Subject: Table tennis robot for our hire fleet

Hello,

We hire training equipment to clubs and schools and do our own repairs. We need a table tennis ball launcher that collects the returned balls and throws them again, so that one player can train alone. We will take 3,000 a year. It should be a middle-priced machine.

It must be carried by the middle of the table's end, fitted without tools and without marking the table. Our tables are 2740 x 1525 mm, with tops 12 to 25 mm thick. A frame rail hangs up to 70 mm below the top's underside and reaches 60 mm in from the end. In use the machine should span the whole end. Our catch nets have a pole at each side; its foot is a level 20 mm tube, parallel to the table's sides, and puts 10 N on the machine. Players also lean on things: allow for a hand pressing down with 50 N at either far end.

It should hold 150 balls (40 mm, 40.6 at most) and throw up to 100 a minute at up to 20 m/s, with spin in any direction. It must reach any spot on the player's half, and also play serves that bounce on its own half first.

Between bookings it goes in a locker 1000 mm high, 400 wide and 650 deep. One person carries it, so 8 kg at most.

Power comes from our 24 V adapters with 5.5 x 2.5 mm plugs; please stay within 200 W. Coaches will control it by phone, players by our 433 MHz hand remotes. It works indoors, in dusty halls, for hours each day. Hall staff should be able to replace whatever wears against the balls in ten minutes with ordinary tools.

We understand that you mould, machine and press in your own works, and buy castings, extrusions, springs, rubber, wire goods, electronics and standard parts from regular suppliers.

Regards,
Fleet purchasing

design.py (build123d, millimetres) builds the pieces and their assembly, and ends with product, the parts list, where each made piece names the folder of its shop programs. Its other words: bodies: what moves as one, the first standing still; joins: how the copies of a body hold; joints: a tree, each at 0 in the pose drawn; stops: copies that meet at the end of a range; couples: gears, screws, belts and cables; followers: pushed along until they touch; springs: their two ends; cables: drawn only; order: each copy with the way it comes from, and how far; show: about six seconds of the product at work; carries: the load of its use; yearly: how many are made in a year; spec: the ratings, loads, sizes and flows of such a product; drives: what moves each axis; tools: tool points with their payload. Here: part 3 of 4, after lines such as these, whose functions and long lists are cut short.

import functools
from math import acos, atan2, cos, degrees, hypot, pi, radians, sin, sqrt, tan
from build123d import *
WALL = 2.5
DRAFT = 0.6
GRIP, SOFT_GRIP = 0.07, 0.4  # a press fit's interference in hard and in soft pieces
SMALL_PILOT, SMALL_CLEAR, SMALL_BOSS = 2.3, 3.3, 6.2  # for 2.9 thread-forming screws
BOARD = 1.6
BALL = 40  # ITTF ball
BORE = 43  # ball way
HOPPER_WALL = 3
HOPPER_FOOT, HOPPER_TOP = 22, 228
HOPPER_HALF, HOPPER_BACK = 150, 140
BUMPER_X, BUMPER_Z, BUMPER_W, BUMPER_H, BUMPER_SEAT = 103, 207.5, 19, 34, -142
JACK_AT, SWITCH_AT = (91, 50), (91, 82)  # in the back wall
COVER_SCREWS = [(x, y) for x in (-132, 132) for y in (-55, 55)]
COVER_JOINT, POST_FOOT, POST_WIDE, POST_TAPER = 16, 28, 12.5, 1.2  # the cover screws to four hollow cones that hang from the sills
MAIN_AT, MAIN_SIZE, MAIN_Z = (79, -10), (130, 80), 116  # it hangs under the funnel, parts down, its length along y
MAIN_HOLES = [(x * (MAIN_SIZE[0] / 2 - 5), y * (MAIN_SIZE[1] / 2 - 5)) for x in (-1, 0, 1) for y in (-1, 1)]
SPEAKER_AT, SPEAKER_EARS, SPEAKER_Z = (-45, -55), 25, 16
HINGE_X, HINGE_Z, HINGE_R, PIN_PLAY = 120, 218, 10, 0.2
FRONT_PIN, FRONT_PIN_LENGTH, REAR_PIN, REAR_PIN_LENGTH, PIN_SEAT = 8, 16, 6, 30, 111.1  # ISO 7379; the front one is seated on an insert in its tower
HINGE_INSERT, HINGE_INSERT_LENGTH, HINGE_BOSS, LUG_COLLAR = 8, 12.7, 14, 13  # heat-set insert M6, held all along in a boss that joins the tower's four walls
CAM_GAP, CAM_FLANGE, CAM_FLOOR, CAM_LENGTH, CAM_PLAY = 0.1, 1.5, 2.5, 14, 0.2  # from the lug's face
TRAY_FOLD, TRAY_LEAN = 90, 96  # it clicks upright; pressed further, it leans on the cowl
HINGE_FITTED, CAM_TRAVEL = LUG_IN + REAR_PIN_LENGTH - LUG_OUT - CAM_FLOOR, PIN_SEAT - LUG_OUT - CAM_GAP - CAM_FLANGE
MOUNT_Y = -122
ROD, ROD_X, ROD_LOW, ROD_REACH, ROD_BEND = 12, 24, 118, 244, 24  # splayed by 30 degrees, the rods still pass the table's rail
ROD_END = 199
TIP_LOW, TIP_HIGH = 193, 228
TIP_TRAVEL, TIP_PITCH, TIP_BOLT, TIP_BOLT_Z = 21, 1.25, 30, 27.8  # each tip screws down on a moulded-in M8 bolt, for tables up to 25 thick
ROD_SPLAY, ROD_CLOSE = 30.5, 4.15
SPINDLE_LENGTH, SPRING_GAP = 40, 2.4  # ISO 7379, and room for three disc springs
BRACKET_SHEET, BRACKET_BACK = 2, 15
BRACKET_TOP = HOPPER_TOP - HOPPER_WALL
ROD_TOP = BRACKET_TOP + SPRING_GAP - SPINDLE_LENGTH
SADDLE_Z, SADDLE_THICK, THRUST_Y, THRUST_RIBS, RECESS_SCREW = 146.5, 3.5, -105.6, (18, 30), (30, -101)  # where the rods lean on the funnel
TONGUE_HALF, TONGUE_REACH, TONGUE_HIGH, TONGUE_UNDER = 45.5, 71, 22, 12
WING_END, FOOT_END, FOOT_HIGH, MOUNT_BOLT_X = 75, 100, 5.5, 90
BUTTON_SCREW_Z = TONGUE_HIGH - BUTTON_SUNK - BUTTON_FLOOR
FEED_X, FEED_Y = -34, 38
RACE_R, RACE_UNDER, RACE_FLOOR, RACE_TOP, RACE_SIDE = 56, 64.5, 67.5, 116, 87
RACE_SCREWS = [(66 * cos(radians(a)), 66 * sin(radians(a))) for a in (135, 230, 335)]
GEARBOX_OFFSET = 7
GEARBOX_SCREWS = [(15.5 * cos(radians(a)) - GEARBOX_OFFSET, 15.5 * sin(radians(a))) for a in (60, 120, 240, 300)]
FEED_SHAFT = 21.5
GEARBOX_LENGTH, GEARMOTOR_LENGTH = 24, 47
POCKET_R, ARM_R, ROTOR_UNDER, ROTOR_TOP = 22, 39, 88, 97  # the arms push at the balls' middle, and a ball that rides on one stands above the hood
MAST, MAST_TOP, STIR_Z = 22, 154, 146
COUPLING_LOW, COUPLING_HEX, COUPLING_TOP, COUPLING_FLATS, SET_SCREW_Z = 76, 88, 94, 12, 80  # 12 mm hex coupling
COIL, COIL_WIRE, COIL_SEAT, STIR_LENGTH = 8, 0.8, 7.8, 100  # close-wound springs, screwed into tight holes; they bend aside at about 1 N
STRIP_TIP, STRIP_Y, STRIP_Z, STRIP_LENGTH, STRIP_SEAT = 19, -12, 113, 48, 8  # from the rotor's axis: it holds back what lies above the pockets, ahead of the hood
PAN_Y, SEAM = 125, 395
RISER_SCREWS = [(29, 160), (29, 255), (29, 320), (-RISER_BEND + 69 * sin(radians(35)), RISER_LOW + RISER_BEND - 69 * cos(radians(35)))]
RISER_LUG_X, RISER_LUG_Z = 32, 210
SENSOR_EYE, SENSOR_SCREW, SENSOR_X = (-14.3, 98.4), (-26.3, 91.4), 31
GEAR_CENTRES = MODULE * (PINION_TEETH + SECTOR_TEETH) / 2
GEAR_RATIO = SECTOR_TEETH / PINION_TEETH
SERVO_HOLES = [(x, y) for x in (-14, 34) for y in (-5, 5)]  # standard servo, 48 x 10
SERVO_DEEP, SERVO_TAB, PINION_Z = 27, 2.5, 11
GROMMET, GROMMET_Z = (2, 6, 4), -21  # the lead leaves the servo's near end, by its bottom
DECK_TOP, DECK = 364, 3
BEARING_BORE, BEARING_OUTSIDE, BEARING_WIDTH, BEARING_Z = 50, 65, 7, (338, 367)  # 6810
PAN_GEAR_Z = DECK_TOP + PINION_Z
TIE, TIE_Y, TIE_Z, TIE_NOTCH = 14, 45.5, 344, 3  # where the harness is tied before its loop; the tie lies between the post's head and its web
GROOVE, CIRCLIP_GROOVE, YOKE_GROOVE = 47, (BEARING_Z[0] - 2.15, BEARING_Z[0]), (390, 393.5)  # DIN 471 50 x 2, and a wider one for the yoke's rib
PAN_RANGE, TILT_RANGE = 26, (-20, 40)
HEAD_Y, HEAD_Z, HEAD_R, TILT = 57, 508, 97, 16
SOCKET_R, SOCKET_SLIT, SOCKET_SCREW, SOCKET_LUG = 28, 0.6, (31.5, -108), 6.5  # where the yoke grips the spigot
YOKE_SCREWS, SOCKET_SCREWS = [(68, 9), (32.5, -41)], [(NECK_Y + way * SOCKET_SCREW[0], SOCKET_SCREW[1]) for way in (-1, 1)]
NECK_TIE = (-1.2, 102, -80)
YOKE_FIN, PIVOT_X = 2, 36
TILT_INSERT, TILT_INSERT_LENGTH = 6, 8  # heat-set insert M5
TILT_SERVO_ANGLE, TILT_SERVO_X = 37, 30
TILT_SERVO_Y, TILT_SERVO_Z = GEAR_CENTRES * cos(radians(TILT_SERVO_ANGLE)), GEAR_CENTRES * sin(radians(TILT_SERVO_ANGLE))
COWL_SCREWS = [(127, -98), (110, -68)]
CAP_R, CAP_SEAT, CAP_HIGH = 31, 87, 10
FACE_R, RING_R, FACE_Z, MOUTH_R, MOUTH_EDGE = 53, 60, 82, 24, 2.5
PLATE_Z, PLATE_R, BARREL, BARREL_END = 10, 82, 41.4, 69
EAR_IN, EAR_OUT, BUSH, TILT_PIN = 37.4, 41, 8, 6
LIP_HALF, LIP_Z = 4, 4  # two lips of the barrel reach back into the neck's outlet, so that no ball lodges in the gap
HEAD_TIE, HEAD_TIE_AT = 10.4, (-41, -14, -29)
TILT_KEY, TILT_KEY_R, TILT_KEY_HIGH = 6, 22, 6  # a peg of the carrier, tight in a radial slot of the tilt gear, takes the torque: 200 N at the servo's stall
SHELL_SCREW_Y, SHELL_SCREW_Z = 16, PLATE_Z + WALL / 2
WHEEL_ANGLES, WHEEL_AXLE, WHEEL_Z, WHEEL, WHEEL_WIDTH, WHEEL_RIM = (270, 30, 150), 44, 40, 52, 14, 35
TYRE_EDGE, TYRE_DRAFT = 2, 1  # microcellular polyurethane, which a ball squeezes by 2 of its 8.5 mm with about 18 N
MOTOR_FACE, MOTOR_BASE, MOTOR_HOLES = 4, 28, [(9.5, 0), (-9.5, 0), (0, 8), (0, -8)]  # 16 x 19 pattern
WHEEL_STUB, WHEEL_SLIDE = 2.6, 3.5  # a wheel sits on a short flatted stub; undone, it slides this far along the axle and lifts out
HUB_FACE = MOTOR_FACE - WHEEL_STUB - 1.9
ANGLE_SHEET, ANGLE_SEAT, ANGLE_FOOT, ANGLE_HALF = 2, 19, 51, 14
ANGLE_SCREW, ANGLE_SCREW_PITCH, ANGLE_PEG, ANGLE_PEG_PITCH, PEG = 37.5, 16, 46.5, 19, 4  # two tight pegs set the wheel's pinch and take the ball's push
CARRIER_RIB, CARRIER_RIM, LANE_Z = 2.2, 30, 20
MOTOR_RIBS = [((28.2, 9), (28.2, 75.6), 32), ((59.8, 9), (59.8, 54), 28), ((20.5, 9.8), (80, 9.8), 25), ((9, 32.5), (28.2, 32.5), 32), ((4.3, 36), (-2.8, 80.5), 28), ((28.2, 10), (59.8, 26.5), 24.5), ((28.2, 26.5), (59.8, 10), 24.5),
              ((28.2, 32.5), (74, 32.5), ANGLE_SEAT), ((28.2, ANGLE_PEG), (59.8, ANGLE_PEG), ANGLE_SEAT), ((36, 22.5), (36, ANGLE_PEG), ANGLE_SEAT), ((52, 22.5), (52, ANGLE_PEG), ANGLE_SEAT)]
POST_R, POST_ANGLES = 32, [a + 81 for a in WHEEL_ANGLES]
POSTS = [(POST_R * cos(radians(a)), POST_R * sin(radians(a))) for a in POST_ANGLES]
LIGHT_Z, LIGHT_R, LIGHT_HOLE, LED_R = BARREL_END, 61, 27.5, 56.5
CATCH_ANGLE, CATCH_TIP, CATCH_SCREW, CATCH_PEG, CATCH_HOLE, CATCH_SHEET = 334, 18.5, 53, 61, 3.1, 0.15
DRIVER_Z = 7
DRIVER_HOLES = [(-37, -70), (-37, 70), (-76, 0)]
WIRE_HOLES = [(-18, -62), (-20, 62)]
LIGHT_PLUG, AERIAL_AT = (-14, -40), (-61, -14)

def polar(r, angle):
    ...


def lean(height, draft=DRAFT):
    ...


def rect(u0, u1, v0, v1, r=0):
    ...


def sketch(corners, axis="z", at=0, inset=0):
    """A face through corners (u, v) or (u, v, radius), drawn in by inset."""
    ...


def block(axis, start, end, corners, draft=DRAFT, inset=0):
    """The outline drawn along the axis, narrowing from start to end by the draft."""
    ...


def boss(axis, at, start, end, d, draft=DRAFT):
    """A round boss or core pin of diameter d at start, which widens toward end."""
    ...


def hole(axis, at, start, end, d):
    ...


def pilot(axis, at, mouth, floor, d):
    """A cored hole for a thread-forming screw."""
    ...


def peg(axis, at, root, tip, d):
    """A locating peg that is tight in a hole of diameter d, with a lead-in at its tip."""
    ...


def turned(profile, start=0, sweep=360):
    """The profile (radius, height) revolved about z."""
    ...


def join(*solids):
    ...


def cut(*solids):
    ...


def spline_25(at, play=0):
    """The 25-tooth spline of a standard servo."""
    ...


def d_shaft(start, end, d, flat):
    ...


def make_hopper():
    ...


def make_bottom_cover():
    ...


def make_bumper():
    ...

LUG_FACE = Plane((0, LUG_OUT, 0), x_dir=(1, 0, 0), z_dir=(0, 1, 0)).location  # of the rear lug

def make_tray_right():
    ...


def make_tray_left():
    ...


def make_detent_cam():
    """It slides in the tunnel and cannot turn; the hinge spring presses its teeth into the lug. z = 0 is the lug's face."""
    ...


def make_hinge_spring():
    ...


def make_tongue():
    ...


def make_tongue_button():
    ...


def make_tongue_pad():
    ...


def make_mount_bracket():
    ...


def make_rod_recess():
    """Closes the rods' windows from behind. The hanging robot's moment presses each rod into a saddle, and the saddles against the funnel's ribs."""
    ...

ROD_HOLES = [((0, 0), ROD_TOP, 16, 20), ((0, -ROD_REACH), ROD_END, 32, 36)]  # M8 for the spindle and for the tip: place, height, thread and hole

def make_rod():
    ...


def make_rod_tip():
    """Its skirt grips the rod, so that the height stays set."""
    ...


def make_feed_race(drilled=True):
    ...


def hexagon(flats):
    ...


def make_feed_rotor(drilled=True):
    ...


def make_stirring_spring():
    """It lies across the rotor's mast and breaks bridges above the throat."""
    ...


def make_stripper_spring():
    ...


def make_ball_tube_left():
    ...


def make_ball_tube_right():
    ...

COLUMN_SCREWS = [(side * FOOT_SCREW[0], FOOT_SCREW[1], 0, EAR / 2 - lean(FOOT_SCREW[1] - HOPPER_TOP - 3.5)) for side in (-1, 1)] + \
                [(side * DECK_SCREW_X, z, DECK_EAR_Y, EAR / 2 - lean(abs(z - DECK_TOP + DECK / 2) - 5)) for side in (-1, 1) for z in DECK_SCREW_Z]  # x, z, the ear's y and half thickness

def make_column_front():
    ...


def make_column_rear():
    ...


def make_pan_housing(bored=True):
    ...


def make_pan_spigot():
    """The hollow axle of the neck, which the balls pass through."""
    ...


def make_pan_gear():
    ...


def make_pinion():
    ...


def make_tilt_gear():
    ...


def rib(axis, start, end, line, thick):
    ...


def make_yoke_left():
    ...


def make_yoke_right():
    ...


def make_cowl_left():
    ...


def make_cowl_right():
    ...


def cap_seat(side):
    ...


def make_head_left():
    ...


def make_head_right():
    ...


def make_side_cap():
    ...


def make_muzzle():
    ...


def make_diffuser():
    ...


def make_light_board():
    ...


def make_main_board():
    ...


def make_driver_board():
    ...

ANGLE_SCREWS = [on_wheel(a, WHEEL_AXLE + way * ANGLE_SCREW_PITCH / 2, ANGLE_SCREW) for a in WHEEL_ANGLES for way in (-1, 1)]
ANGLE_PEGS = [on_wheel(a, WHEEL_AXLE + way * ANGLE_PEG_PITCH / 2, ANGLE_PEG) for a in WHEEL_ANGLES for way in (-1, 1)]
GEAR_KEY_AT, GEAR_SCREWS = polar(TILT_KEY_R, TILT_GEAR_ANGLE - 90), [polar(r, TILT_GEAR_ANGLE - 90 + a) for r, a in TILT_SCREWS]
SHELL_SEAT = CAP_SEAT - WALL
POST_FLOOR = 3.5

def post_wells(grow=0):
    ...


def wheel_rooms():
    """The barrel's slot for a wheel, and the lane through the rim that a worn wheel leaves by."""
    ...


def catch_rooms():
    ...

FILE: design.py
def make_wheel_carrier():
    front = PLATE_Z + WALL
    with BuildPart() as part:
        with BuildSketch(Plane.XY.offset(PLATE_Z)):
            Circle(PLATE_R)
            Rectangle(2 * SHELL_SEAT - 2, 2 * SHELL_SCREW_Y + 4)
        extrude(amount=WALL)
        join(boss("z", (0, 0), BARREL_END, front, 2 * MOUTH_R - 1.2, 0.55), *[boss("z", at, LIGHT_Z, front, 10) for at in POSTS])
        join(*[block("z", front, BARREL_END - 3.5, rect(MOUTH_R - 2, POST_R - 3.5, -1.8, 1.8), 0.55).rotate(Axis.Z, a) for a in POST_ANGLES])
        join(turned([(PLATE_R - CARRIER_RIB - 0.1, front), (PLATE_R - 0.1, front), (PLATE_R - 0.3, CARRIER_RIM), (PLATE_R - CARRIER_RIB + 0.1, CARRIER_RIM)]))
        for *line, top in MOTOR_RIBS:
            join(*[rib("z", front, top, line, CARRIER_RIB).rotate(Axis.Z, a) for a in WHEEL_ANGLES])
        cut(*[room.rotate(Axis.Z, a) for a in WHEEL_ANGLES for room in wheel_rooms()], *[room.rotate(Axis.Z, CATCH_ANGLE) for room in catch_rooms()])
        join(*[boss("z", at, ANGLE_SEAT, front, SMALL_BOSS) for at in ANGLE_SCREWS + ANGLE_PEGS], *[peg("z", at, ANGLE_SEAT, ANGLE_SEAT + ANGLE_SHEET + 1, PEG) for at in ANGLE_PEGS],
             boss("z", polar(CATCH_SCREW, CATCH_ANGLE), ANGLE_SEAT, front, 7), boss("z", polar(CATCH_PEG, CATCH_ANGLE), ANGLE_SEAT + 2, front, 2.8), *[boss("z", at, DRIVER_Z, front + 5, SMALL_BOSS, 0) for at in DRIVER_HOLES])
        _, y, z = HEAD_TIE_AT
        for side in (-1, 1):  # the right ear carries the tilt gear, the left one a finger for the harness
            outline = [(-9, -11, 8), (3, -28, 5), (13, -28, 5), (26.5, -13, 5)] if side > 0 else [(y - 4.4, -11), (y - 3.9, z - 5, 2), (y + 3.9, z - 5, 2), (y + 4.4, -11.5, 2), (8, -11, 8)]
            outline = [(-27, PLATE_Z + 1), *outline, (27, PLATE_Z + 1)]
            ear = block("y", -40, 40, [(side * (EAR_IN - lean(12)), 12), (side * (EAR_IN + lean(40)), -40), (side * EAR_OUT, -40), (side * EAR_OUT, 12)], 0)
            join(ear & block("x", side * 30, side * 50, outline, 0), *[hole("x", (y, SHELL_SCREW_Z), side * (SHELL_SEAT - 11), side * SHELL_SEAT, SMALL_BOSS) for y in (-SHELL_SCREW_Y, SHELL_SCREW_Y)])
            cut(hole("x", (0, 0), side * 30, side * 45, BUSH), *[pilot("x", (y, SHELL_SCREW_Z), side * SHELL_SEAT, side * (SHELL_SEAT - 9), SMALL_PILOT) for y in (-SHELL_SCREW_Y, SHELL_SCREW_Y)])
        join(block("x", 2 - EAR_OUT, -EAR_OUT, rect(y - 7.5, y + 7.5, z - 5, z - 2), 0))  # the finger's head keeps the tie on
        join(peg("x", GEAR_KEY_AT, EAR_OUT, EAR_OUT + TILT_KEY_HIGH, TILT_KEY))
        cut(turned([(0, PLATE_Z), (BARREL / 2 + 1, PLATE_Z), (BARREL / 2, PLATE_Z + 1.25), (BARREL / 2 + lean(BARREL_END - PLATE_Z, 0.55), BARREL_END), (0, BARREL_END)]))
        lips = [block("z", PLATE_Z + 1.25, LIP_Z, rect(-LIP_HALF, LIP_HALF, way * 19, way * (BARREL / 2 + WALL))) for way in (-1, 1)]
        join(*[lip.cut(boss("z", (0, 0), PLATE_Z + 1.25, LIP_Z - 1, BARREL)) for lip in lips])
        cut(*post_wells(), *[hole("z", at, LIGHT_Z - 4, LIGHT_Z, SMALL_CLEAR) for at in POSTS], *[hole("x", at, 30, 45, SMALL_CLEAR) for at in GEAR_SCREWS],
            *[hole("z", at, ANGLE_SEAT, PLATE_Z, SMALL_PILOT) for at in [*ANGLE_SCREWS, polar(CATCH_SCREW, CATCH_ANGLE)]], *[hole("z", at, DRIVER_Z, front + 3, SMALL_PILOT) for at in DRIVER_HOLES],
            *[hole("z", at, PLATE_Z, front + 6, 12) for at in WIRE_HOLES])
    return part.part


ANGLE_CORNER, ANGLE_BORE, ANGLE_HOLE = 8, 7, 3.4

def make_motor_bracket():
    """z along the motor's axle, y along the shot."""
    t, seat, toe = ANGLE_SHEET, ANGLE_SEAT - WHEEL_Z, ANGLE_FOOT - MOTOR_BASE
    with BuildPart() as part:
        extrude(sketch([(ANGLE_HALF, 0), (seat, 0, 2 * t), (seat, toe), (seat + t, toe), (seat + t, t, t), (ANGLE_HALF, t)], "x", -ANGLE_HALF), 2 * ANGLE_HALF, (1, 0, 0))
        fillet(part.edges().filter_by(Axis.Z).group_by(Axis.Y)[-1], ANGLE_CORNER)
        cut(hole("z", (0, 0), 0, t, ANGLE_BORE), *[hole("z", at, 0, t, ANGLE_HOLE) for at in MOTOR_HOLES],
            *[hole("y", (way * ANGLE_SCREW_PITCH / 2, ANGLE_SCREW - MOTOR_BASE), seat, seat + t, ANGLE_HOLE) for way in (-1, 1)],
            *[hole("y", (way * ANGLE_PEG_PITCH / 2, ANGLE_PEG - MOTOR_BASE), seat, seat + t, PEG) for way in (-1, 1)])
    return part.part


def rim_profile(grow=0):
    half, r = WHEEL_WIDTH / 2, WHEEL_RIM / 2 + grow
    return [(r - 0.5, -half), (r, MOTOR_FACE - 1.5), (r - 0.25, half)]


def make_wheel_hub():
    half, inside = WHEEL_WIDTH / 2, WHEEL_RIM / 2 - WALL
    with BuildPart() as part:
        revolve(sketch([(0, HUB_FACE), (5.5, HUB_FACE), (6.5, MOTOR_FACE - 3), (inside, MOTOR_FACE - 3), (inside + 0.2, -half), *rim_profile(), (inside + 0.1, half), (inside, MOTOR_FACE), (0, MOTOR_FACE)], "y"))
        cut(d_shaft(MOTOR_FACE - WHEEL_STUB - 0.2, half, 5.04, 2.07), hole("z", (0, 0), HUB_FACE, MOTOR_FACE, 3.2))
        with PolarLocations(10.5, 6):
            Hole(2)
    return part.part


def make_tyre():
    """Its tread tapers one way, so that neither parting line nor gate lies where the ball runs."""
    half = WHEEL_WIDTH / 2
    with BuildPart() as part:
        revolve(sketch([*rim_profile(), (WHEEL / 2 - lean(half, TYRE_DRAFT), half, TYRE_EDGE), (WHEEL / 2 + lean(half, TYRE_DRAFT), -half, TYRE_EDGE)], "y"))
    return part.part


CATCH_PLAN = [(CATCH_TIP, -2.75, 2), (40, -2.75), (46, -4.5), (CATCH_PEG + 4, -4.5, 1), (CATCH_PEG + 4, 4.5, 1), (46, 4.5), (40, 2.75), (CATCH_TIP, 2.75, 2)]


def make_ball_catch():
    with BuildPart() as part:
        extrude(sketch(CATCH_PLAN), CATCH_SHEET, (0, 0, 1))
        with Locations([(x, 0, CATCH_SHEET) for x in (CATCH_SCREW, CATCH_PEG)]):
            Hole(CATCH_HOLE / 2)
    return part.part


# Bought parts
def make_screw(d, length, head, high, point=False):
    """A pan head screw with a cross recess."""
    tip = [(0, -length), (0.1 * d, -length), (d / 2, 0.8 * d - length)] if point else [(0, -length), (0.38 * d, -length), (d / 2, 0.12 * d - length)]
    with BuildPart() as part:
        revolve(sketch([*tip, (d / 2, 0), (head / 2, 0), (head / 2, 0.5 * high), (0.31 * head, high), (0, high)], "y"))
        cut(*[block("z", high, 0.45 * high, rect(-0.25 * head, 0.25 * head, -0.06 * head, 0.06 * head), 0).rotate(Axis.Z, a) for a in (0, 90)])
    return part.part


def make_shoulder_screw(d, length, thread, reach, head, high):
    """ISO 7379; the origin lies on the shoulder's end."""
    with BuildPart() as part:
        revolve(sketch([(0, -reach), (thread / 2 - 0.5, -reach), (thread / 2, 0.5 - reach), (thread / 2, 0), (d / 2, 0), (d / 2, length), (head / 2, length), (head / 2, length + high), (0, length + high)], "y"))
        with BuildSketch(Plane.XY.offset(length + high)):
            RegularPolygon(d / 4, 6, major_radius=False)
        extrude(amount=-0.55 * high, mode=Mode.SUBTRACT)
    return part.part


def make_ring(bore, outside, low, high):
    with BuildPart() as part:
        revolve(sketch(rect(bore / 2, outside / 2, low, high), "y"))
    return part.part


def make_disc_springs(bore, outside, count, high):
    """DIN 2093 discs 0.5 thick, in series; the last one bears with its inner edge."""
    pitch = (high - 0.1) / count
    with BuildPart() as part:
        for k in range(count):
            low, top = k * pitch, (k + 1) * pitch + 0.1 - 0.5
            inner, outer = (top, low) if (count - k) % 2 else (low, top)
            revolve(sketch([(bore / 2, inner), (outside / 2, outer), (outside / 2, outer + 0.5), (bore / 2, inner + 0.5)], "y"))
    return part.part


def make_bearing_ring(edge, play):
    """One ring of a 6810, from its seat to the raceway; balls and shields are part of the outer ring."""
    r, middle = 27.25 + play, BEARING_WIDTH / 2
    with BuildPart() as part:
        revolve(sketch([(edge / 2, 0), (r, 0), (r, middle - 1.5), (r - 0.8, middle - 1), (r - 0.8, middle + 1), (r, middle + 1.5), (r, BEARING_WIDTH), (edge / 2, BEARING_WIDTH)], "y"))
        if play:
            cut(*[hole("z", (0, 0), z - 0.4, z + 0.4, 61.6) for z in (0, BEARING_WIDTH)])
    return part.part


def make_tilt_bush():
    r = (BUSH + GRIP) / 2
    with BuildPart() as part:
        revolve(sketch([(3.03, -1), (6, -1), (6, 0), (r, 0), (r, 6.5), (r - 0.3, 7), (3.03, 7)], "y"))
    return part.part


def make_circlip():
    with BuildPart() as part:
        with BuildSketch():
            with Locations((-1, 0)):
                Circle(27.6)
            with Locations([polar(27, way * 12) for way in (-1, 1)]):
                Circle(3.4)
                Circle(1.25, mode=Mode.SUBTRACT)
            Circle(GROOVE / 2, mode=Mode.SUBTRACT)
            add(sketch(rect(0, 40, -2.6, 2.6)), mode=Mode.SUBTRACT)
        extrude(amount=2)
    return part.part


def make_tip_bolt():
    with BuildPart() as part:
        revolve(sketch([(0, -TIP_BOLT), (3.2, -TIP_BOLT), (4, 0.8 - TIP_BOLT), (4, 0), (0, 0)], "y"))
        extrude(sketch(hexagon(13)), 5.3, (0, 0, 1))
    return part.part


def make_hex_coupling():
    with BuildPart() as part:
        extrude(sketch(hexagon(COUPLING_FLATS), "z", COUPLING_HEX), COUPLING_TOP - COUPLING_HEX, (0, 0, 1))
        join(hole("z", (0, 0), COUPLING_LOW, COUPLING_HEX, 11.5))
        cut(hole("z", (0, 0), COUPLING_LOW, RACE_UNDER + FEED_SHAFT, 6.02), hole("z", (0, 0), COUPLING_LOW, COUPLING_TOP, 4), hole("x", (0, SET_SCREW_Z), 0, 7, 4))
    return part.part


def make_set_screw():
    with BuildPart() as part:
        revolve(sketch([(0, -4), (1.25, -4), (2, -3.25), (2, 0), (0, 0)], "y"))
        cut(block("z", 0, -1.5, hexagon(2), 0))
    return part.part


def make_cable_tie(bore):
    with BuildPart() as part:
        add(make_ring(bore, bore + 2, -1.25, 1.25))
        join(block("z", -2.2, 2.2, rect(-bore / 2 - 3.6, -bore / 2 - 0.5, -2.2, 2.2), 0))
    return part.part


def make_nut(bore, flats, high, collar=0):
    with BuildPart() as part:
        with BuildSketch():
            RegularPolygon(flats / 2, 6, major_radius=False)
        extrude(amount=high)
        if collar:
            join(hole("z", (0, 0), high, high + collar, flats - 0.6))
        Hole(bore / 2)
    return part.part


def make_clinch_nut():
    with BuildPart() as part:
        revolve(sketch([(2.5, -0.9), (3.2, -0.9), (3.2, 0), (4.35, 0), (4.35, 2), (2.5, 2)], "y"))
    return part.part


def make_servo_case():
    with BuildPart() as part:
        join(block("z", -SERVO_DEEP, 10, rect(-10, 30, -10, 10, 1.5), 0), block("z", 0, SERVO_TAB, rect(-17, 37, -9.5, 9.5, 1.5), 0))
        out, wide, high = GROMMET
        join(block("x", -9, -10 - out, rect(-wide / 2, wide / 2, GROMMET_Z - high / 2, GROMMET_Z + high / 2, 1.5), 0))
        cut(hole("z", (0, 0), 4, 10, 6), *[hole("z", at, 0, SERVO_TAB, 3.4) for at in SERVO_HOLES])
    return part.part


def make_servo_output():
    with BuildPart() as part:
        extrude(spline_25(PINION_Z), 4, (0, 0, 1))
        join(hole("z", (0, 0), 4.05, PINION_Z, 5.94))
        cut(hole("z", (0, 0), 9, PINION_Z + 4, 3))
    return part.part


def make_gearmotor_case():
    with BuildPart() as part:
        join(hole("z", (-GEARBOX_OFFSET, 0), 0, -GEARBOX_LENGTH, 37), hole("z", (-GEARBOX_OFFSET, 0), -GEARBOX_LENGTH, -GEARMOTOR_LENGTH, 33), hole("z", (0, 0), 0, 6, 12))
        cut(hole("z", (0, 0), 6, -10, 6.05), *[hole("z", at, 0, -7, 3) for at in GEARBOX_SCREWS])
    return part.part


def make_gearmotor_shaft():
    with BuildPart() as part:
        join(hole("z", (0, 0), -9.95, FEED_SHAFT - 13, 6), d_shaft(FEED_SHAFT - 13, FEED_SHAFT, 6, 2.5))
    return part.part


def make_motor_stator():
    with BuildPart() as part:
        revolve(sketch([(2.53, 7.1), (4.5, 7.1), (4.5, 9), (11.5, 9), (11.5, 19), (5, 19), (5, 22), (14, 22), (14, MOTOR_BASE), (2.53, MOTOR_BASE)], "y"))
        cut(*[hole("z", at, MOTOR_BASE, MOTOR_BASE - 5.5, 3) for at in MOTOR_HOLES])
    return part.part


def make_motor_rotor():
    with BuildPart() as part:
        revolve(sketch([(0, MOTOR_FACE), (14, MOTOR_FACE, 1), (14, 21.3), (11.9, 21.3), (11.9, 7), (2.5, 7), (2.5, MOTOR_BASE - 0.5), (0, MOTOR_BASE - 0.5)], "y"))
        join(d_shaft(MOTOR_FACE - WHEEL_STUB, MOTOR_FACE, 5, 2.05))
        cut(hole("z", (0, 0), MOTOR_FACE - WHEEL_STUB, MOTOR_FACE + 5, 3))
    return part.part


def make_speaker():
    with BuildPart() as part:
        revolve(sketch([(0, 4), (17, 0), (20, 0), (20, 2.5), (12, 7), (11, 7), (11, 15), (0, 15)], "y"))
        for x in (-SPEAKER_EARS, SPEAKER_EARS):
            join(block("z", 0, 2.5, rect(0.74 * x, 1.16 * x, -4.5, 4.5, 1), 0))
            cut(hole("z", (x, 0), 0, 2.5, SMALL_CLEAR))
    return part.part


def make_ball_sensor():
    (y0, z0), (y1, z1) = SENSOR_EYE, SENSOR_SCREW
    span = hypot(y1 - y0, z1 - z0)
    with BuildPart() as part:
        join(block("z", 0, 2.5, rect(-4.5, span + 4, -4.5, 4.5, 2), 0), hole("z", (0, 0), 0, BORE / 2 + 1 - SENSOR_X, 6))
        cut(hole("z", (span, 0), 0, 2.5, SMALL_CLEAR))
    return part.part


def make_aerial():
    """A leg, and a sleeve for its close-wound coil."""
    with BuildPart() as part:
        join(hole("z", (0, 0), -BOARD - 1, 5, 0.9), Pos(2.2, 0) * make_ring(3.6, 5.4, 4, 32))
    return part.part


def make_jack():
    with BuildPart() as part:
        revolve(sketch([(0, -13), (3.25, -13), (3.25, -8), (4, -8), (4, 0), (5, 0), (5, 2), (2.85, 2), (2.85, -7), (1.25, -7), (1.25, 0), (0, 0)], "y"))
    return part.part


def make_switch():
    with BuildPart() as part:
        join(block("z", 0, 2, rect(-10.5, 10.5, -7.5, 7.5), 0), block("z", -11, 0, rect(-9.5, 9.5, -6.35, 6.35), 0), block("y", -5, 5, [(-8.3, 2), (8.3, 2), (8.3, 5), (0, 3), (-8.3, 3)], 0),
             *[block("z", -17, -11, rect(x - 0.4, x + 0.4, -2.4, 2.4), 0) for x in (-3.5, 3.5)])
        for side in (-1, 1):  # the end springs fold through the cut-out and open behind the wall
            cut(block("z", -9, -1, rect(side * 8.3, side * 10, -3, 3), 0))
            join(block("y", -2.5, 2.5, [(side * x, z) for x, z in ((8.9, -9.5), (9.5, -9.5), (10.2, -HOPPER_WALL - 0.05), (9.6, -HOPPER_WALL - 0.05))], 0))
    return part.part


def make_ball():
    with BuildPart() as part:
        Sphere(BALL / 2)
    return part.part


# Places
def facing(point, way):
    """The place of a screw whose head looks that way."""
    return Plane(point, z_dir=way).location


UP, DOWN, LEFT, RIGHT, FRONT, BACK = (0, 0, 1), (0, 0, -1), (-1, 0, 0), (1, 0, 0), (0, -1, 0), (0, 1, 0)
SIDES = (-1, 1)
MOUNT = Pos(0, MOUNT_Y, HOPPER_TOP)
FEEDER = Pos(FEED_X, FEED_Y)
COLUMN = Pos(0, PAN_Y)
NECK = Pos(0, HEAD_Y, HEAD_Z)
HEAD = NECK * Rot(90 - TILT, 0, 0)
SHOT = (0, *polar(1, 180 - TILT))
FRONT_HINGES = [facing((side * HINGE_X, -PIN_SEAT, HINGE_Z), BACK) for side in SIDES]
REAR_HINGES = [Pos(side * HINGE_X, 0, HINGE_Z) * LUG_FACE for side in SIDES]
SPRING_END = CAM_FLOOR + HINGE_FITTED  # along a rear hinge
TIES = [COLUMN * Pos(0, TIE_Y, TIE_Z) * Rot(0, 0, -90), NECK * Pos(*NECK_TIE)]
SERVOS = [COLUMN * Pos(0, -GEAR_CENTRES, DECK_TOP), NECK * Plane((TILT_SERVO_X, TILT_SERVO_Y, TILT_SERVO_Z), x_dir=BACK, z_dir=RIGHT).location]
OUTPUTS = [SERVOS[0] * Rot(0, 0, 90), SERVOS[1] * Rot(0, 0, 180 + TILT_SERVO_ANGLE)]
WHEELS = [HEAD * Plane((*polar(WHEEL_AXLE, a), WHEEL_Z), x_dir=(*polar(-1, a), 0), z_dir=(*polar(1, a + 90), 0)).location for a in WHEEL_ANGLES]
MAIN = Plane((*MAIN_AT, MAIN_Z), x_dir=BACK, z_dir=DOWN).location
DRIVER = HEAD * Pos(0, 0, DRIVER_Z) * Rot(180, 0, 0)
SENSOR = COLUMN * Plane((SENSOR_X, *SENSOR_EYE), x_dir=(0, SENSOR_SCREW[0] - SENSOR_EYE[0], SENSOR_SCREW[1] - SENSOR_EYE[1]), z_dir=RIGHT).location
JACK, SWITCH = (Plane((x, HOPPER_BACK - lean(z - HOPPER_FOOT), z), x_dir=RIGHT, z_dir=(0, *polar(1, DRAFT))).location for x, z in (JACK_AT, SWITCH_AT))

# Screws by what they hold; machine screws that turn or shake go in with threadlocker
SHORT_SCREWS = {
    "button": [MOUNT * facing((0, -TONGUE_REACH, BUTTON_SCREW_Z), DOWN)],
    "recess": [facing((side * RECESS_SCREW[0], RECESS_SCREW[1], SADDLE_Z - WALL), DOWN) for side in SIDES],
    "tube": [COLUMN * facing((3, *at), RIGHT) for at in RISER_SCREWS],
    "sensor": [COLUMN * facing((SENSOR_X + 2.5, *SENSOR_SCREW), RIGHT)],
    "tube lugs": [COLUMN * facing((side * RISER_LUG_X, 0, RISER_LUG_Z - 3), DOWN) for side in SIDES],
    "race": [FEEDER * facing((*at, RACE_TOP - WALL), DOWN) for at in RACE_SCREWS],
    "main board": [MAIN * Pos(*at, BOARD) for at in MAIN_HOLES],
    "speaker": [Pos(SPEAKER_AT[0] + side * SPEAKER_EARS, SPEAKER_AT[1], SPEAKER_Z + 2.5) for side in SIDES],
    "pan servo": [SERVOS[0] * Pos(*at, SERVO_TAB) for at in SERVO_HOLES],
    "yoke": [NECK * facing((3, *at), RIGHT) for at in YOKE_SCREWS],
    "tilt servo": [SERVOS[1] * Pos(*at, SERVO_TAB) for at in SERVO_HOLES],
    "tilt gear": [HEAD * facing((EAR_IN + lean(-z - 3), y, z), LEFT) for y, z in GEAR_SCREWS],
    "catch": [HEAD * Pos(*polar(CATCH_SCREW, CATCH_ANGLE), ANGLE_SEAT + CATCH_SHEET)],
    "motor brackets": [HEAD * Pos(*at, ANGLE_SEAT + ANGLE_SHEET) for at in ANGLE_SCREWS],
    "driver board": [DRIVER * Pos(*at, BOARD) for at in DRIVER_HOLES],
    "head shells": [HEAD * facing((side * CAP_SEAT, way * SHELL_SCREW_Y, SHELL_SCREW_Z), (side, 0, 0)) for side in SIDES for way in SIDES]}
MIDDLE_SCREWS = {
    "muzzle": [HEAD * facing((*at, LIGHT_Z - POST_FLOOR), DOWN) for at in POSTS],
    "socket": [NECK * facing((SOCKET_LUG, *at), RIGHT) for at in SOCKET_SCREWS]}
LONG_SCREWS = {
    "cover": [facing((*at, COVER_JOINT - WALL), DOWN) for at in COVER_SCREWS],
    "column": [COLUMN * facing((x, y + half + WALL, z), BACK) for x, z, y, half in COLUMN_SCREWS],
    "cowl": [NECK * facing((YOKE_FIN + WALL, *at), RIGHT) for at in COWL_SCREWS]}
M3_SCREWS = {
    "motors": [wheel * Pos(*at, MOTOR_BASE + ANGLE_SHEET) for wheel in WHEELS for at in MOTOR_HOLES],
    "pinions": [output * Pos(0, 0, PINION_Z + 6) for output in OUTPUTS]}
ROTOR_SCREW = FEEDER * Pos(0, 0, ROTOR_TOP + 0.8)


def places(table):
    return [place for group in table.values() for place in group]


def copies(name, table, key):
    """The names of the screws that hold one thing."""
    first = sum(len(group) for group in list(table.values())[:list(table).index(key)])
    return [f"{name}-{first + k + 1}" for k in range(len(table[key]))]


def each(name, *numbers):
    return [f"{name}-{n}" for n in numbers]


def where(place, *point):
    return [round(v, 3) for v in (place * Pos(*point)).position]


def toward(place, way):
    return [round(v, 5) for v in (place * Pos(*way)).position - place.position]


if __name__ == "__main__":
    rod, rod_tip, tip_bolt, bumper, cable_tie = make_rod(), make_rod_tip(), make_tip_bolt(), make_bumper(), make_cable_tie(TIE)
    pinion, tilt_bush, side_cap, motor_bracket, wheel_hub, tyre = make_pinion(), make_tilt_bush(), make_side_cap(), make_motor_bracket(), make_wheel_hub(), make_tyre()
    servo_case, servo_output, stator, rotor = make_servo_case(), make_servo_output(), make_motor_stator(), make_motor_rotor()
    inner_ring, outer_ring = make_bearing_ring(BEARING_BORE, 0), make_bearing_ring(BEARING_OUTSIDE, 0.04)
    short_screw, middle_screw, long_screw = make_screw(2.9, 9.5, 5.5, 2.4, True), make_screw(2.9, 13, 5.5, 2.4, True), make_screw(3.5, 16, 6.6, 2.9, True)
    m3_screw, m3_long_screw, mount_bolt = make_screw(3, 6, 5.6, 2.4), make_screw(3, 8, 5.6, 2.4), make_screw(5, 14, 9.5, 3.7)
    spindle, tilt_pin = make_shoulder_screw(10, SPINDLE_LENGTH, 8, 13, 16, 7), make_shoulder_screw(TILT_PIN, 10, 5, 9.5, 10, 4.5)
    front_pin, rear_pin = make_shoulder_screw(FRONT_PIN, FRONT_PIN_LENGTH, 6, 11, 13, 5.5), make_shoulder_screw(REAR_PIN, REAR_PIN_LENGTH, 5, 9.5, 10, 4.5)
    hinge_insert, tilt_insert = make_ring(6, HINGE_INSERT, -HINGE_INSERT_LENGTH, 0), make_ring(5, TILT_INSERT, -TILT_INSERT_LENGTH, 0)
    rod_springs = make_disc_springs(10.2, 20, 3, SPRING_GAP + 0.2)
    detent_cam, hinge_spring, hinge_washer, hinge_nut = make_detent_cam(), make_hinge_spring(), make_ring(5.3, 10, 0, 1), make_nut(5, 8, 4.7, 1.5)
    clinch_nut = make_clinch_nut()
    assembly = Compound(children=[
        Pos() * make_hopper(),  # Hopper-1
        Pos() * make_bottom_cover(),  # Bottom cover-1
        *[Plane((side * BUMPER_X, BUMPER_SEAT, BUMPER_Z), x_dir=RIGHT, z_dir=FRONT).location * bumper for side in SIDES],  # Bumper
        Pos(-HINGE_X, 0, HINGE_Z) * make_tray_left(),  # Tray left-1
        Pos(HINGE_X, 0, HINGE_Z) * make_tray_right(),  # Tray right-1
        *[place * front_pin for place in FRONT_HINGES],  # Hinge pin
        *[place * hinge_insert for place in FRONT_HINGES],  # Hinge insert
        *[place * facing((0, 0, SPRING_END), DOWN) * rear_pin for place in REAR_HINGES],  # Rear hinge pin
        *[place * detent_cam for place in REAR_HINGES],  # Detent cam
        *[place * Pos(0, 0, CAM_FLOOR) * hinge_spring for place in REAR_HINGES],  # Hinge spring
        *[place * Pos(0, 0, SPRING_END) * hinge_washer for place in REAR_HINGES],  # Hinge washer
        *[place * Pos(0, 0, SPRING_END + 1) * hinge_nut for place in REAR_HINGES],  # Hinge nut
        MOUNT * make_tongue(),  # Tongue-1
        MOUNT * Pos(0, -TONGUE_REACH, TONGUE_HIGH) * make_tongue_button(),  # Tongue button-1
        MOUNT * Pos(0, -TONGUE_REACH, TONGUE_UNDER) * make_tongue_pad(),  # Tongue pad-1
        Pos(0, MOUNT_Y, BRACKET_TOP) * make_mount_bracket(),  # Mount bracket-1
        *[facing((side * MOUNT_BOLT_X, MOUNT_Y, BRACKET_TOP - BRACKET_SHEET), DOWN) * clinch_nut for side in SIDES],  # Clinch nut
        *[MOUNT * Pos(side * MOUNT_BOLT_X, 0, FOOT_HIGH) * mount_bolt for side in SIDES],  # Mount bolt
        Pos() * make_rod_recess(),  # Rod recess-1
        *[Pos(side * ROD_X, MOUNT_Y) * rod for side in SIDES],  # Rod
        *[Pos(side * ROD_X, MOUNT_Y - ROD_REACH, TIP_LOW) * rod_tip for side in SIDES],  # Rod tip
        *[Pos(side * ROD_X, MOUNT_Y - ROD_REACH, TIP_LOW + TIP_BOLT_Z) * tip_bolt for side in SIDES],  # Tip bolt
        *[Pos(side * ROD_X, MOUNT_Y, ROD_TOP) * spindle for side in SIDES],  # Rod spindle
        *[Pos(side * ROD_X, MOUNT_Y, BRACKET_TOP - 0.1) * rod_springs for side in SIDES],  # Rod springs
        FEEDER * make_feed_race(),  # Feed race-1
        FEEDER * make_feed_rotor(),  # Feed rotor-1
        FEEDER * facing((-STIR_LENGTH / 2, 0, STIR_Z), RIGHT) * make_stirring_spring(),  # Stirring spring-1
        FEEDER * facing((STRIP_TIP, STRIP_Y, STRIP_Z), RIGHT) * make_stripper_spring(),  # Stripper spring-1
        FEEDER * Pos(0, 0, ROTOR_TOP) * make_ring(4.3, 9, 0, 0.8),  # Rotor washer-1
        ROTOR_SCREW * make_screw(4, 10, 8, 3.1),  # Rotor screw-1
        FEEDER * make_hex_coupling(),  # Hex coupling-1
        FEEDER * facing((6.5, 0, SET_SCREW_Z), RIGHT) * make_set_screw(),  # Set screw-1
        FEEDER * Pos(0, 0, RACE_UNDER) * make_gearmotor_case(),  # Gearmotor-1
        FEEDER * Pos(0, 0, RACE_UNDER) * make_gearmotor_shaft(),  # Gearmotor shaft-1
        COLUMN * make_ball_tube_left(),  # Ball tube left-1
        COLUMN * make_ball_tube_right(),  # Ball tube right-1
        SENSOR * make_ball_sensor(),  # Ball sensor-1
        COLUMN * make_column_front(),  # Column front-1
        COLUMN * make_column_rear(),  # Column rear-1
        COLUMN * make_pan_housing(),  # Pan housing-1
        *[COLUMN * Pos(0, 0, z) * outer_ring for z in BEARING_Z],  # Pan bearing outer
        *[COLUMN * Pos(0, 0, z) * inner_ring for z in BEARING_Z],  # Pan bearing inner
        COLUMN * make_pan_spigot(),  # Pan spigot-1
        COLUMN * Pos(0, 0, BEARING_Z[0] - 2) * make_circlip(),  # Circlip-1
        COLUMN * Pos(0, 0, PAN_GEAR_Z) * Rot(0, 0, -90) * make_pan_gear(),  # Pan gear-1
        *[place * servo_case for place in SERVOS],  # Servo
        *[place * servo_output for place in OUTPUTS],  # Servo output
        *[place * Pos(0, 0, PINION_Z) * pinion for place in OUTPUTS],  # Pinion
        NECK * make_yoke_left(),  # Yoke left-1
        NECK * make_yoke_right(),  # Yoke right-1
        NECK * make_cowl_left(),  # Cowl left-1
        NECK * make_cowl_right(),  # Cowl right-1
        *[NECK * facing((side * PIVOT_X, 0, 0), (side, 0, 0)) * tilt_insert for side in SIDES],  # Tilt insert
        *[NECK * facing((side * PIVOT_X, 0, 0), (side, 0, 0)) * tilt_pin for side in SIDES],  # Tilt pin
        *[HEAD * facing((side * (EAR_IN - 0.05), 0, 0), (side, 0, 0)) * tilt_bush for side in SIDES],  # Tilt bush
        HEAD * Plane((EAR_OUT, 0, 0), x_dir=(0, *GEAR_KEY_AT), z_dir=RIGHT).location * make_tilt_gear(),  # Tilt gear-1
        HEAD * make_wheel_carrier(),  # Wheel carrier-1
        HEAD * Rot(0, 0, CATCH_ANGLE) * Pos(0, 0, ANGLE_SEAT) * make_ball_catch(),  # Ball catch-1
        *[place * Pos(0, 0, MOTOR_BASE) * motor_bracket for place in WHEELS],  # Motor bracket
        *[place * stator for place in WHEELS],  # Motor stator
        *[place * rotor for place in WHEELS],  # Motor rotor
        *[place * wheel_hub for place in WHEELS],  # Wheel hub
        *[place * tyre for place in WHEELS],  # Tyre
        HEAD * make_head_left(),  # Head left-1
        HEAD * make_head_right(),  # Head right-1
        *[HEAD * cap_seat(side) * side_cap for side in SIDES],  # Side cap
        HEAD * make_muzzle(),  # Muzzle-1
        HEAD * make_diffuser(),  # Diffuser-1
        HEAD * Pos(0, 0, LIGHT_Z) * make_light_board(),  # Light board-1
        DRIVER * make_driver_board(),  # Driver board-1
        MAIN * make_main_board(),  # Main board-1
        MAIN * Pos(*AERIAL_AT, BOARD) * make_aerial(),  # Aerial-1
        Pos(*SPEAKER_AT, SPEAKER_Z) * make_speaker(),  # Speaker-1
        JACK * make_jack(),  # Power jack-1
        JACK * facing((0, 0, -HOPPER_WALL), DOWN) * make_nut(8, 13, 4),  # Jack nut-1
        SWITCH * make_switch(),  # Main switch-1
        *[place * short_screw for place in places(SHORT_SCREWS)],  # Short screw
        *[place * middle_screw for place in places(MIDDLE_SCREWS)],  # Middle screw
        *[place * long_screw for place in places(LONG_SCREWS)],  # Long screw
        *[place * m3_screw for place in places(M3_SCREWS)],  # M3 screw
        *[FEEDER * Pos(*at, RACE_FLOOR) * m3_long_screw for at in GEARBOX_SCREWS],  # Gearmotor screw
        *[place * facing((0, 0, HUB_FACE), DOWN) * m3_long_screw for place in WHEELS],  # Wheel screw
        *[place * cable_tie for place in TIES],  # Cable tie
        HEAD * Pos(*HEAD_TIE_AT) * make_cable_tie(HEAD_TIE),  # Head cable tie-1
        HEAD * Pos(0, 0, WHEEL_Z) * make_ball(),  # Ball-1
    ])

BLACK, GREY, ORANGE = "#161617 plastic", "#2f2f31 plastic", "#f07a22 plastic"
MADE = {
    "Hopper": ("ABS V0", GREY), "Bottom cover": ("ABS V0", GREY), "Tray left": ("ABS", GREY), "Tray right": ("ABS", GREY), "Bumper": ("TPE", ORANGE), "Rod recess": ("ABS", BLACK),
    "Tongue": ("PA6-GF30", GREY), "Tongue button": ("ABS", "#222224 plastic"), "Tongue pad": ("TPE", ORANGE), "Mount bracket": ("steel DC01", "blackened steel"),
    "Rod": ("steel 42CrMo4", "black paint"), "Rod tip": ("TPE", ORANGE), "Feed race": ("ABS", BLACK), "Feed rotor": ("acetal (POM)", GREY),
    "Stirring spring": ("stainless spring steel 301", "stainless steel"), "Stripper spring": ("stainless spring steel 301", "stainless steel"), "Detent cam": ("acetal (POM)", BLACK), "Hinge spring": ("spring steel", "zinc steel"),
    "Ball tube left": ("ABS", BLACK), "Ball tube right": ("ABS", BLACK),
    "Column front": ("ABS", BLACK), "Column rear": ("ABS", BLACK), "Pan housing": ("PA6-GF30", GREY), "Pan gear": ("acetal (POM)", "white plastic"), "Pinion": ("PA6-GF30", "#e8e2cf plastic"),
    "Pan spigot": ("aluminium 6061-T6", "aluminium"), "Yoke left": ("PA6-GF30", BLACK), "Yoke right": ("PA6-GF30", BLACK), "Cowl left": ("ABS", BLACK), "Cowl right": ("ABS", BLACK),
    "Tilt gear": ("acetal (POM)", "white plastic"), "Wheel carrier": ("PA6-GF30", BLACK), "Ball catch": ("stainless spring steel 301", "stainless steel"), "Motor bracket": ("steel DC01", "zinc steel"),
    "Wheel hub": ("PA6-GF30", GREY), "Tyre": ("foam", "#55585c plastic"), "Head left": ("ABS", BLACK), "Head right": ("ABS", BLACK), "Side cap": ("ABS", ORANGE), "Muzzle": ("ABS", "#222224 plastic"),
    "Diffuser": ("PC", "#ffbe45 plastic"), "Light board": ("FR4", "green"), "Driver board": ("FR4", "green"), "Main board": ("FR4", "green")}


def thread(male, d, pitch, start, end, at=(0, 0)):
    return {"male": male, "d": d, "pitch": pitch, "from": [*at, start], "to": [*at, end]}


SERVO = "digital servo 40 x 20 with eyelets, metal gears, potentiometer, 180 deg, 6 V, 2 N m stall at 3 A, 0.14 s per 60 deg, 25-tooth spline"
GEARMOTOR = "DC gear motor JGB37-520, 24 V, 90:1 spur gearbox, 66 rpm, 0.6 N m at 0.36 A, 6 mm D-shaft"
WHEEL_MOTOR = "brushless outrunner motor 2810, 12 poles, 24 V, 420 KV, 2 A, two ball bearings, 5 mm D-shaft tapped M3"
BEARING = "ball bearing 6810-ZZ, 50 x 65 x 7"
pieces = {name: {"folder": name.lower().replace(" ", "_"), "material": material, "finish": finish} for name, (material, finish) in MADE.items()}
pieces["Rod"]["threads"] = [thread(False, 8, TIP_PITCH, z, z - tapped, at) for at, z, tapped, _ in ROD_HOLES]
for name in ("Ball catch", "Stirring spring", "Stripper spring"):
    pieces[name]["flexible"] = True
pieces |= {
    "Servo": {"bought": SERVO, "finish": "#2a2a2e plastic", "material": "PA6-GF30", "grams": 56},
    "Servo output": {"bought": SERVO, "finish": "brass", "material": "brass", "grams": 2, "threads": [thread(False, 3, 0.5, PINION_Z + 4, 9)]},

    "Gearmotor": {"bought": GEARMOTOR, "finish": "zinc steel", "material": "steel", "grams": 185, "threads": [thread(False, 3, 0.5, 0, -7, at) for at in GEARBOX_SCREWS]},
    "Gearmotor shaft": {"bought": GEARMOTOR, "finish": "steel", "material": "steel", "grams": 6},
    "Hex coupling": {"bought": "hex coupling for a 6 mm shaft, 12 AF x 18, M4", "finish": "brass", "material": "brass", "grams": 13,
                     "threads": [thread(False, 4, 0.7, COUPLING_TOP, RACE_UNDER + FEED_SHAFT), {"male": False, "d": 4, "pitch": 0.7, "from": [5.75, 0, SET_SCREW_Z], "to": [2.3, 0, SET_SCREW_Z]}]},
    "Motor stator": {"bought": WHEEL_MOTOR, "finish": "aluminium", "material": "aluminium", "grams": 34, "threads": [thread(False, 3, 0.5, MOTOR_BASE, MOTOR_BASE - 5.5, at) for at in MOTOR_HOLES]},
    "Motor rotor": {"bought": WHEEL_MOTOR, "finish": "steel", "material": "steel", "grams": 22, "threads": [thread(False, 3, 0.5, MOTOR_FACE - WHEEL_STUB, MOTOR_FACE + 5)]},
    "Pan bearing outer": {"bought": BEARING, "finish": "steel", "material": "steel", "grams": 33}, "Pan bearing inner": {"bought": BEARING, "finish": "steel", "material": "steel", "grams": 19},
    "Circlip": {"bought": "circlip DIN 471 50 x 2", "finish": "blackened steel", "material": "spring steel", "grams": 10, "flexible": True},
    "Rod spindle": {"bought": "shoulder screw ISO 7379 10 x 40, M8", "finish": "blackened steel", "material": "steel", "grams": 38, "threads": [thread(True, 8, 1.25, 0, -13)]},
    "Tilt pin": {"bought": "shoulder screw ISO 7379 6 x 10, M5", "finish": "blackened steel", "material": "steel", "grams": 6, "threads": [thread(True, 5, 0.8, 0, -9.5)]},
    "Tilt bush": {"bought": "flanged plain bearing 6 x 8 x 8, polymer", "finish": "#55585c plastic", "material": "PA6", "grams": 0.3},
    "Hinge pin": {"bought": "shoulder screw ISO 7379 8 x 16, M6", "finish": "blackened steel", "material": "steel", "grams": 14, "threads": [thread(True, 6, 1, 0, -11)]},
    "Rear hinge pin": {"bought": "shoulder screw ISO 7379 6 x 30, M5", "finish": "blackened steel", "material": "steel", "grams": 10, "threads": [thread(True, 5, 0.8, 0, -9.5)]},
    "Hinge insert": {"bought": "knurled heat-set insert M6 x 12.7, for an 8 mm hole", "finish": "brass", "material": "brass", "grams": 3, "threads": [thread(False, 6, 1, 0, -HINGE_INSERT_LENGTH)]},
    "Rod springs": {"bought": "three disc springs DIN 2093 C 20 in series, 225 N", "finish": "blackened steel", "material": "spring steel", "grams": 2.7, "flexible": True},
    **{name: {"bought": "nylon cable tie 2.5 x 100", "finish": "black plastic", "material": "PA6", "grams": 0.2, "flexible": True} for name in ("Cable tie", "Head cable tie")},
    "Speaker": {"bought": "loudspeaker 40 mm, 8 ohm, 2 W", "finish": "blackened steel", "material": "steel", "grams": 22},
    "Aerial": {"bought": "helical aerial, 433 MHz, 5.4 x 32", "finish": "copper", "material": "copper", "grams": 1},
    "Ball sensor": {"bought": "infrared reflective sensor, 3.3 V, with lead", "finish": "black plastic", "material": "ABS", "grams": 2},
    "Power jack": {"bought": "DC panel socket 5.5 x 2.5, 24 V 10 A, M8 x 1", "finish": "chrome", "material": "brass", "grams": 4, "threads": [thread(True, 8, 1, 0, -8)]},
    "Ball": {"bought": "table tennis ball, 40 mm", "finish": "#f59a23 plastic", "material": "ABS", "grams": 2.7, "prop": True},
    "Jack nut": {"bought": "ISO4035 M8x1"}, "Main switch": {"bought": "SWITCH rocker"}, "Clinch nut": {"bought": "CLINCH M5"},
    "Tilt insert": {"bought": "INSERT M5x8"}, "Hinge washer": {"bought": "ISO7089 M5"}, "Hinge nut": {"bought": "ISO7040 M5"},
    "Tip bolt": {"bought": "ISO4017 M8x30"}, "Set screw": {"bought": "ISO4026 M4x4"}, "Rotor washer": {"bought": "ISO7089 M4"},
    "Mount bolt": {"bought": "ISO7045 M5x14"}, "Rotor screw": {"bought": "ISO7045 M4x10"}, "M3 screw": {"bought": "ISO7045 M3x6"}, "Gearmotor screw": {"bought": "ISO7045 M3x8"}, "Wheel screw": {"bought": "ISO7045 M3x8"},
    "Short screw": {"bought": "TAPPING 2.9x9.5"}, "Middle screw": {"bought": "TAPPING 2.9x13"}, "Long screw": {"bought": "TAPPING 3.5x16"}}


short = lambda *keys: [name for key in keys for name in copies("Short screw", SHORT_SCREWS, key)]
middle = lambda key: copies("Middle screw", MIDDLE_SCREWS, key)
long = lambda key: copies("Long screw", LONG_SCREWS, key)
motor_screws, pinion_screws = copies("M3 screw", M3_SCREWS, "motors"), copies("M3 screw", M3_SCREWS, "pinions")
FLIGHT = 380
HANDS = [("left", -1, 1), ("right", 1, 2)]

bodies = {
    "base": ["Hopper-1"],
    "neck": ["Yoke left-1", "Yoke right-1", "Cowl left-1", "Cowl right-1", "Pan spigot-1", "Pan gear-1", "Circlip-1", "Servo-2", *each("Pan bearing inner", 1, 2), *each("Tilt insert", 1, 2), *each("Tilt pin", 1, 2),
             "Cable tie-2", *short("yoke", "tilt servo"), *middle("socket"), *long("cowl")],
    "head": ["Wheel carrier-1", "Tilt gear-1", "Ball catch-1", "Head left-1", "Head right-1", "Muzzle-1", "Diffuser-1", "Light board-1", "Driver board-1", *each("Side cap", 1, 2), *each("Tilt bush", 1, 2),
             *each("Motor bracket", 1, 2, 3), *each("Motor stator", 1, 2, 3), "Head cable tie-1", *middle("muzzle"), *motor_screws, *short("tilt gear", "catch", "motor brackets", "driver board", "head shells")],
    "ball": ["Ball-1"], "pan pinion": ["Servo output-1", "Pinion-1", pinion_screws[0]], "tilt pinion": ["Servo output-2", "Pinion-2", pinion_screws[1]],
    "feed rotor": ["Feed rotor-1", "Gearmotor shaft-1", "Hex coupling-1", "Set screw-1", "Stirring spring-1", "Rotor washer-1", "Rotor screw-1"],
    **{f"wheel {n}": [f"Motor rotor-{n}", f"Wheel hub-{n}", f"Tyre-{n}", f"Wheel screw-{n}"] for n in (1, 2, 3)},
    **{f"{hand} tray": [f"Tray {hand}-1", f"Rear hinge pin-{n}", f"Hinge spring-{n}", f"Hinge washer-{n}", f"Hinge nut-{n}"] for hand, _, n in HANDS},
    **{f"{hand} detent": [f"Detent cam-{n}"] for hand, _, n in HANDS},
    **{f"{hand} rod": [f"Rod-{n}", f"Rod spindle-{n}", f"Rod springs-{n}"] for hand, _, n in HANDS},
    **{f"{hand} tip": [f"Rod tip-{n}", f"Tip bolt-{n}"] for hand, _, n in HANDS}}

joins = [["Tongue pad-1", "Tongue-1", "press"],
         ["Main switch-1", "Hopper-1", "snap"], ["Pan gear-1", "Pan spigot-1", "press"], ["Tilt gear-1", "Tilt bush-2", "press"],
         ["Stirring spring-1", "Feed rotor-1", "press"], ["Stripper spring-1", "Ball tube right-1", "press"],
         ["Aerial-1", "Main board-1", "solder"], ["Cable tie-1", "Pan housing-1", "tie"], ["Cable tie-2", "Yoke right-1", "tie"], ["Head cable tie-1", "Wheel carrier-1", "tie"],
         *[[f"Hinge insert-{n}", "Hopper-1", "press"] for n in (1, 2)],  # these and the tilt inserts are knurled and melted in
         *[[f"Tyre-{n}", f"Wheel hub-{n}", "overmould"] for n in (1, 2, 3)]]
for hand, _, n in HANDS:
    joins += [[f"Bumper-{n}", "Hopper-1", "press"], [f"Clinch nut-{n}", "Mount bracket-1", "press"], [f"Pan bearing outer-{n}", "Pan housing-1", "press"], [f"Tilt insert-{n}", f"Yoke {hand}-1", "press"],
              [f"Tilt bush-{n}", "Wheel carrier-1", "press"], [f"Side cap-{n}", f"Head {hand}-1", "snap"], [f"Rod tip-{n}", f"Tip bolt-{n}", "overmould"]]

joints = [
    {"name": "pan", "type": "hinge", "on": "base", "moves": "neck", "at": [0, PAN_Y, SEAM], "axis": UP, "range": [-PAN_RANGE, PAN_RANGE]},
    {"name": "tilt", "type": "hinge", "on": "neck", "moves": "head", "at": [0, HEAD_Y, HEAD_Z], "axis": LEFT, "range": [angle - TILT for angle in TILT_RANGE]},
    {"name": "pan pinion", "type": "hinge", "on": "base", "moves": "pan pinion", "at": where(SERVOS[0], 0, 0, 7), "axis": UP},
    {"name": "tilt pinion", "type": "hinge", "on": "neck", "moves": "tilt pinion", "at": where(SERVOS[1], 0, 0, 7), "axis": LEFT},
    {"name": "feed", "type": "hinge", "on": "base", "moves": "feed rotor", "at": [FEED_X, FEED_Y, RACE_UNDER], "axis": UP},
    *[{"name": f"wheel {k + 1}", "type": "hinge", "on": "head", "moves": f"wheel {k + 1}", "at": where(wheel, 0, 0, 17), "axis": toward(wheel, UP)} for k, wheel in enumerate(WHEELS)],
    {"name": "shot", "type": "slide", "on": "head", "moves": "ball", "at": where(HEAD, 0, 0, WHEEL_Z), "axis": SHOT, "range": [0, FLIGHT], "comes_out": True, "holds_by": ["Tyre-1", "Ball-1"]}]
stops, followers, springs = [], [], []
for hand, side, n in HANDS:
    joints += [
        {"name": f"{hand} tray", "type": "hinge", "on": "base", "moves": f"{hand} tray", "at": [side * HINGE_X, 0, HINGE_Z], "axis": [0, -side, 0], "range": [0, TRAY_LEAN],
         "holds_by": [f"Detent cam-{n}", f"Tray {hand}-1"]},
        {"name": f"{hand} detent", "type": "slide", "on": "base", "moves": f"{hand} detent", "at": where(REAR_HINGES[n - 1], 0, 0, CAM_LENGTH / 2), "axis": BACK, "range": [0, CAM_TRAVEL]},
        {"name": f"{hand} rod", "type": "hinge", "on": "base", "moves": f"{hand} rod", "at": [side * ROD_X, MOUNT_Y, ROD_TOP + SPINDLE_LENGTH / 2], "axis": [0, 0, side], "range": [-ROD_CLOSE, ROD_SPLAY],
         "holds_by": [f"Rod springs-{n}", "Mount bracket-1"]},
        {"name": f"{hand} tip", "type": "screw", "on": f"{hand} rod", "moves": f"{hand} tip", "at": [side * ROD_X, MOUNT_Y - ROD_REACH, ROD_END], "axis": UP, "pitch": TIP_PITCH,
         "range": [-360 * TIP_TRAVEL / TIP_PITCH, 360 * (ROD_END - TIP_LOW + 4) / TIP_PITCH], "comes_out": True, "holds_by": [f"Rod tip-{n}", f"Rod-{n}"]}]
    stops += [{"joint": f"{hand} tray", "at": angle, "between": [f"Tray {hand}-1", other]} for angle, other in ((0, "Hopper-1"), (TRAY_LEAN, f"Cowl {hand}-1"))]
    stops += [{"joint": f"{hand} detent", "at": lift, "between": [f"Detent cam-{n}", other]} for lift, other in ((0, f"Tray {hand}-1"), (CAM_TRAVEL, "Hopper-1"))]
    followers += [{"joint": f"{hand} detent", "between": [f"Detent cam-{n}", f"Tray {hand}-1"], "toward": -1}]
    springs += [{"copy": f"Hinge spring-{n}", "from": [f"{hand} detent", where(REAR_HINGES[n - 1], 0, 0, CAM_FLOOR)], "to": [f"{hand} tray", where(REAR_HINGES[n - 1], 0, 0, SPRING_END)]}]
    stops += [{"joint": f"{hand} rod", "at": ROD_SPLAY, "between": [f"Rod-{n}", "Hopper-1"]}]

SERVO_RATED, SERVO_STALL, SERVO_SPEED, MESH = 0.65, 2.0, 430, 0.9  # N m, deg/s, efficiency of the spur gears
drives = [
    *[{"joint": joint, "by": [f"Servo-{n}", f"Servo output-{n}"], "rated": round(SERVO_RATED * GEAR_RATIO * MESH, 2), "peak": round(SERVO_STALL * GEAR_RATIO * MESH, 2), "speed": round(SERVO_SPEED / GEAR_RATIO)}
      for n, joint in ((1, "pan"), (2, "tilt"))],
    {"joint": "feed", "by": ["Gearmotor-1", "Gearmotor shaft-1"], "rated": 0.6, "peak": 0.6, "speed": 180},  # 30 rpm, four pockets: over 100 balls a minute; the driver limits it to its rated current, 18 N on a jammed ball
    *[{"joint": f"wheel {n}", "by": [f"Motor stator-{n}", f"Motor rotor-{n}"], "rated": 0.045, "peak": 0.068, "speed": 54000} for n in (1, 2, 3)]]  # 9000 rpm: 24 m/s at the tread


def put(names, way=None, travel=40):
    return {"put": [names] if isinstance(names, str) else list(names), **({"from": list(way), "travel": travel} if way else {})}


def tied(name):
    return {"put": [name], "in_place": "tied"}


def group(name, *steps):
    return {"group": name, "steps": list(steps)}


AFT = [-v for v in SHOT]
order = [
    put("Hopper-1"),
    group("bracket", put("Mount bracket-1"), put(each("Clinch nut", 1, 2), DOWN, 10)), put("@bracket", DOWN, 230),
    put("Rod recess-1", DOWN, 190), put(short("recess"), DOWN, 150), {"put": each("Rod", 1, 2), "path": [[0, 0, -1], [0, -60, 0]]}, put(each("Rod springs", 1, 2), UP, 15), put(each("Rod spindle", 1, 2), UP, 70),
    group("tongue", put("Tongue-1"), put("Tongue button-1", UP, 15), put(short("button"), DOWN, 25), put("Tongue pad-1", DOWN, 25)), put("@tongue", UP), put(each("Mount bolt", 1, 2), UP),
    *[step for n in (1, 2) for step in (group(f"tip {n}", put(f"Tip bolt-{n}"), put(f"Rod tip-{n}", UP)), put(f"@tip {n}", UP))],
    put(each("Hinge insert", 1, 2), BACK, 15), put(each("Bumper", 1, 2), FRONT, 15), put("Main switch-1", toward(SWITCH, UP)), put("Power jack-1", toward(JACK, UP)), put("Jack nut-1", toward(JACK, DOWN), 15),
    group("ball tube", put("Ball tube left-1"), put("Ball tube right-1", RIGHT), put("Ball sensor-1", RIGHT), put(short("tube", "sensor"), RIGHT), put("Stripper spring-1", LEFT, 15)), put("@ball tube", DOWN, 330), put(short("tube lugs"), DOWN, 200),
    group("feeder", put("Feed race-1"), put(["Gearmotor-1", "Gearmotor shaft-1"], DOWN), put(each("Gearmotor screw", 1, 2, 3, 4), UP, 60),
          put("Hex coupling-1", UP, 60), put("Set screw-1", RIGHT, 70), put("Feed rotor-1", UP, 60), put("Rotor washer-1", UP, 60), put("Rotor screw-1", UP, 75), put("Stirring spring-1", RIGHT, 70)),
    put("@feeder", DOWN, 140), put(short("race"), DOWN, 110),
    *[group(f"tyre {n}", put(f"Wheel hub-{n}"), put(f"Tyre-{n}", toward(wheel, DOWN), 20)) for n, wheel in enumerate(WHEELS, 1)],
    *[group(f"wheel {n}", put([f"Motor stator-{n}", f"Motor rotor-{n}"]), put(f"Motor bracket-{n}", toward(wheel, UP)), put(motor_screws[4 * n - 4:4 * n], toward(wheel, UP)),
            put(f"@tyre {n}", toward(wheel, DOWN)), put(f"Wheel screw-{n}", toward(wheel, DOWN))) for n, wheel in enumerate(WHEELS, 1)],
    group("muzzle", put("Muzzle-1"), put("Diffuser-1", AFT), put("Light board-1", AFT)),
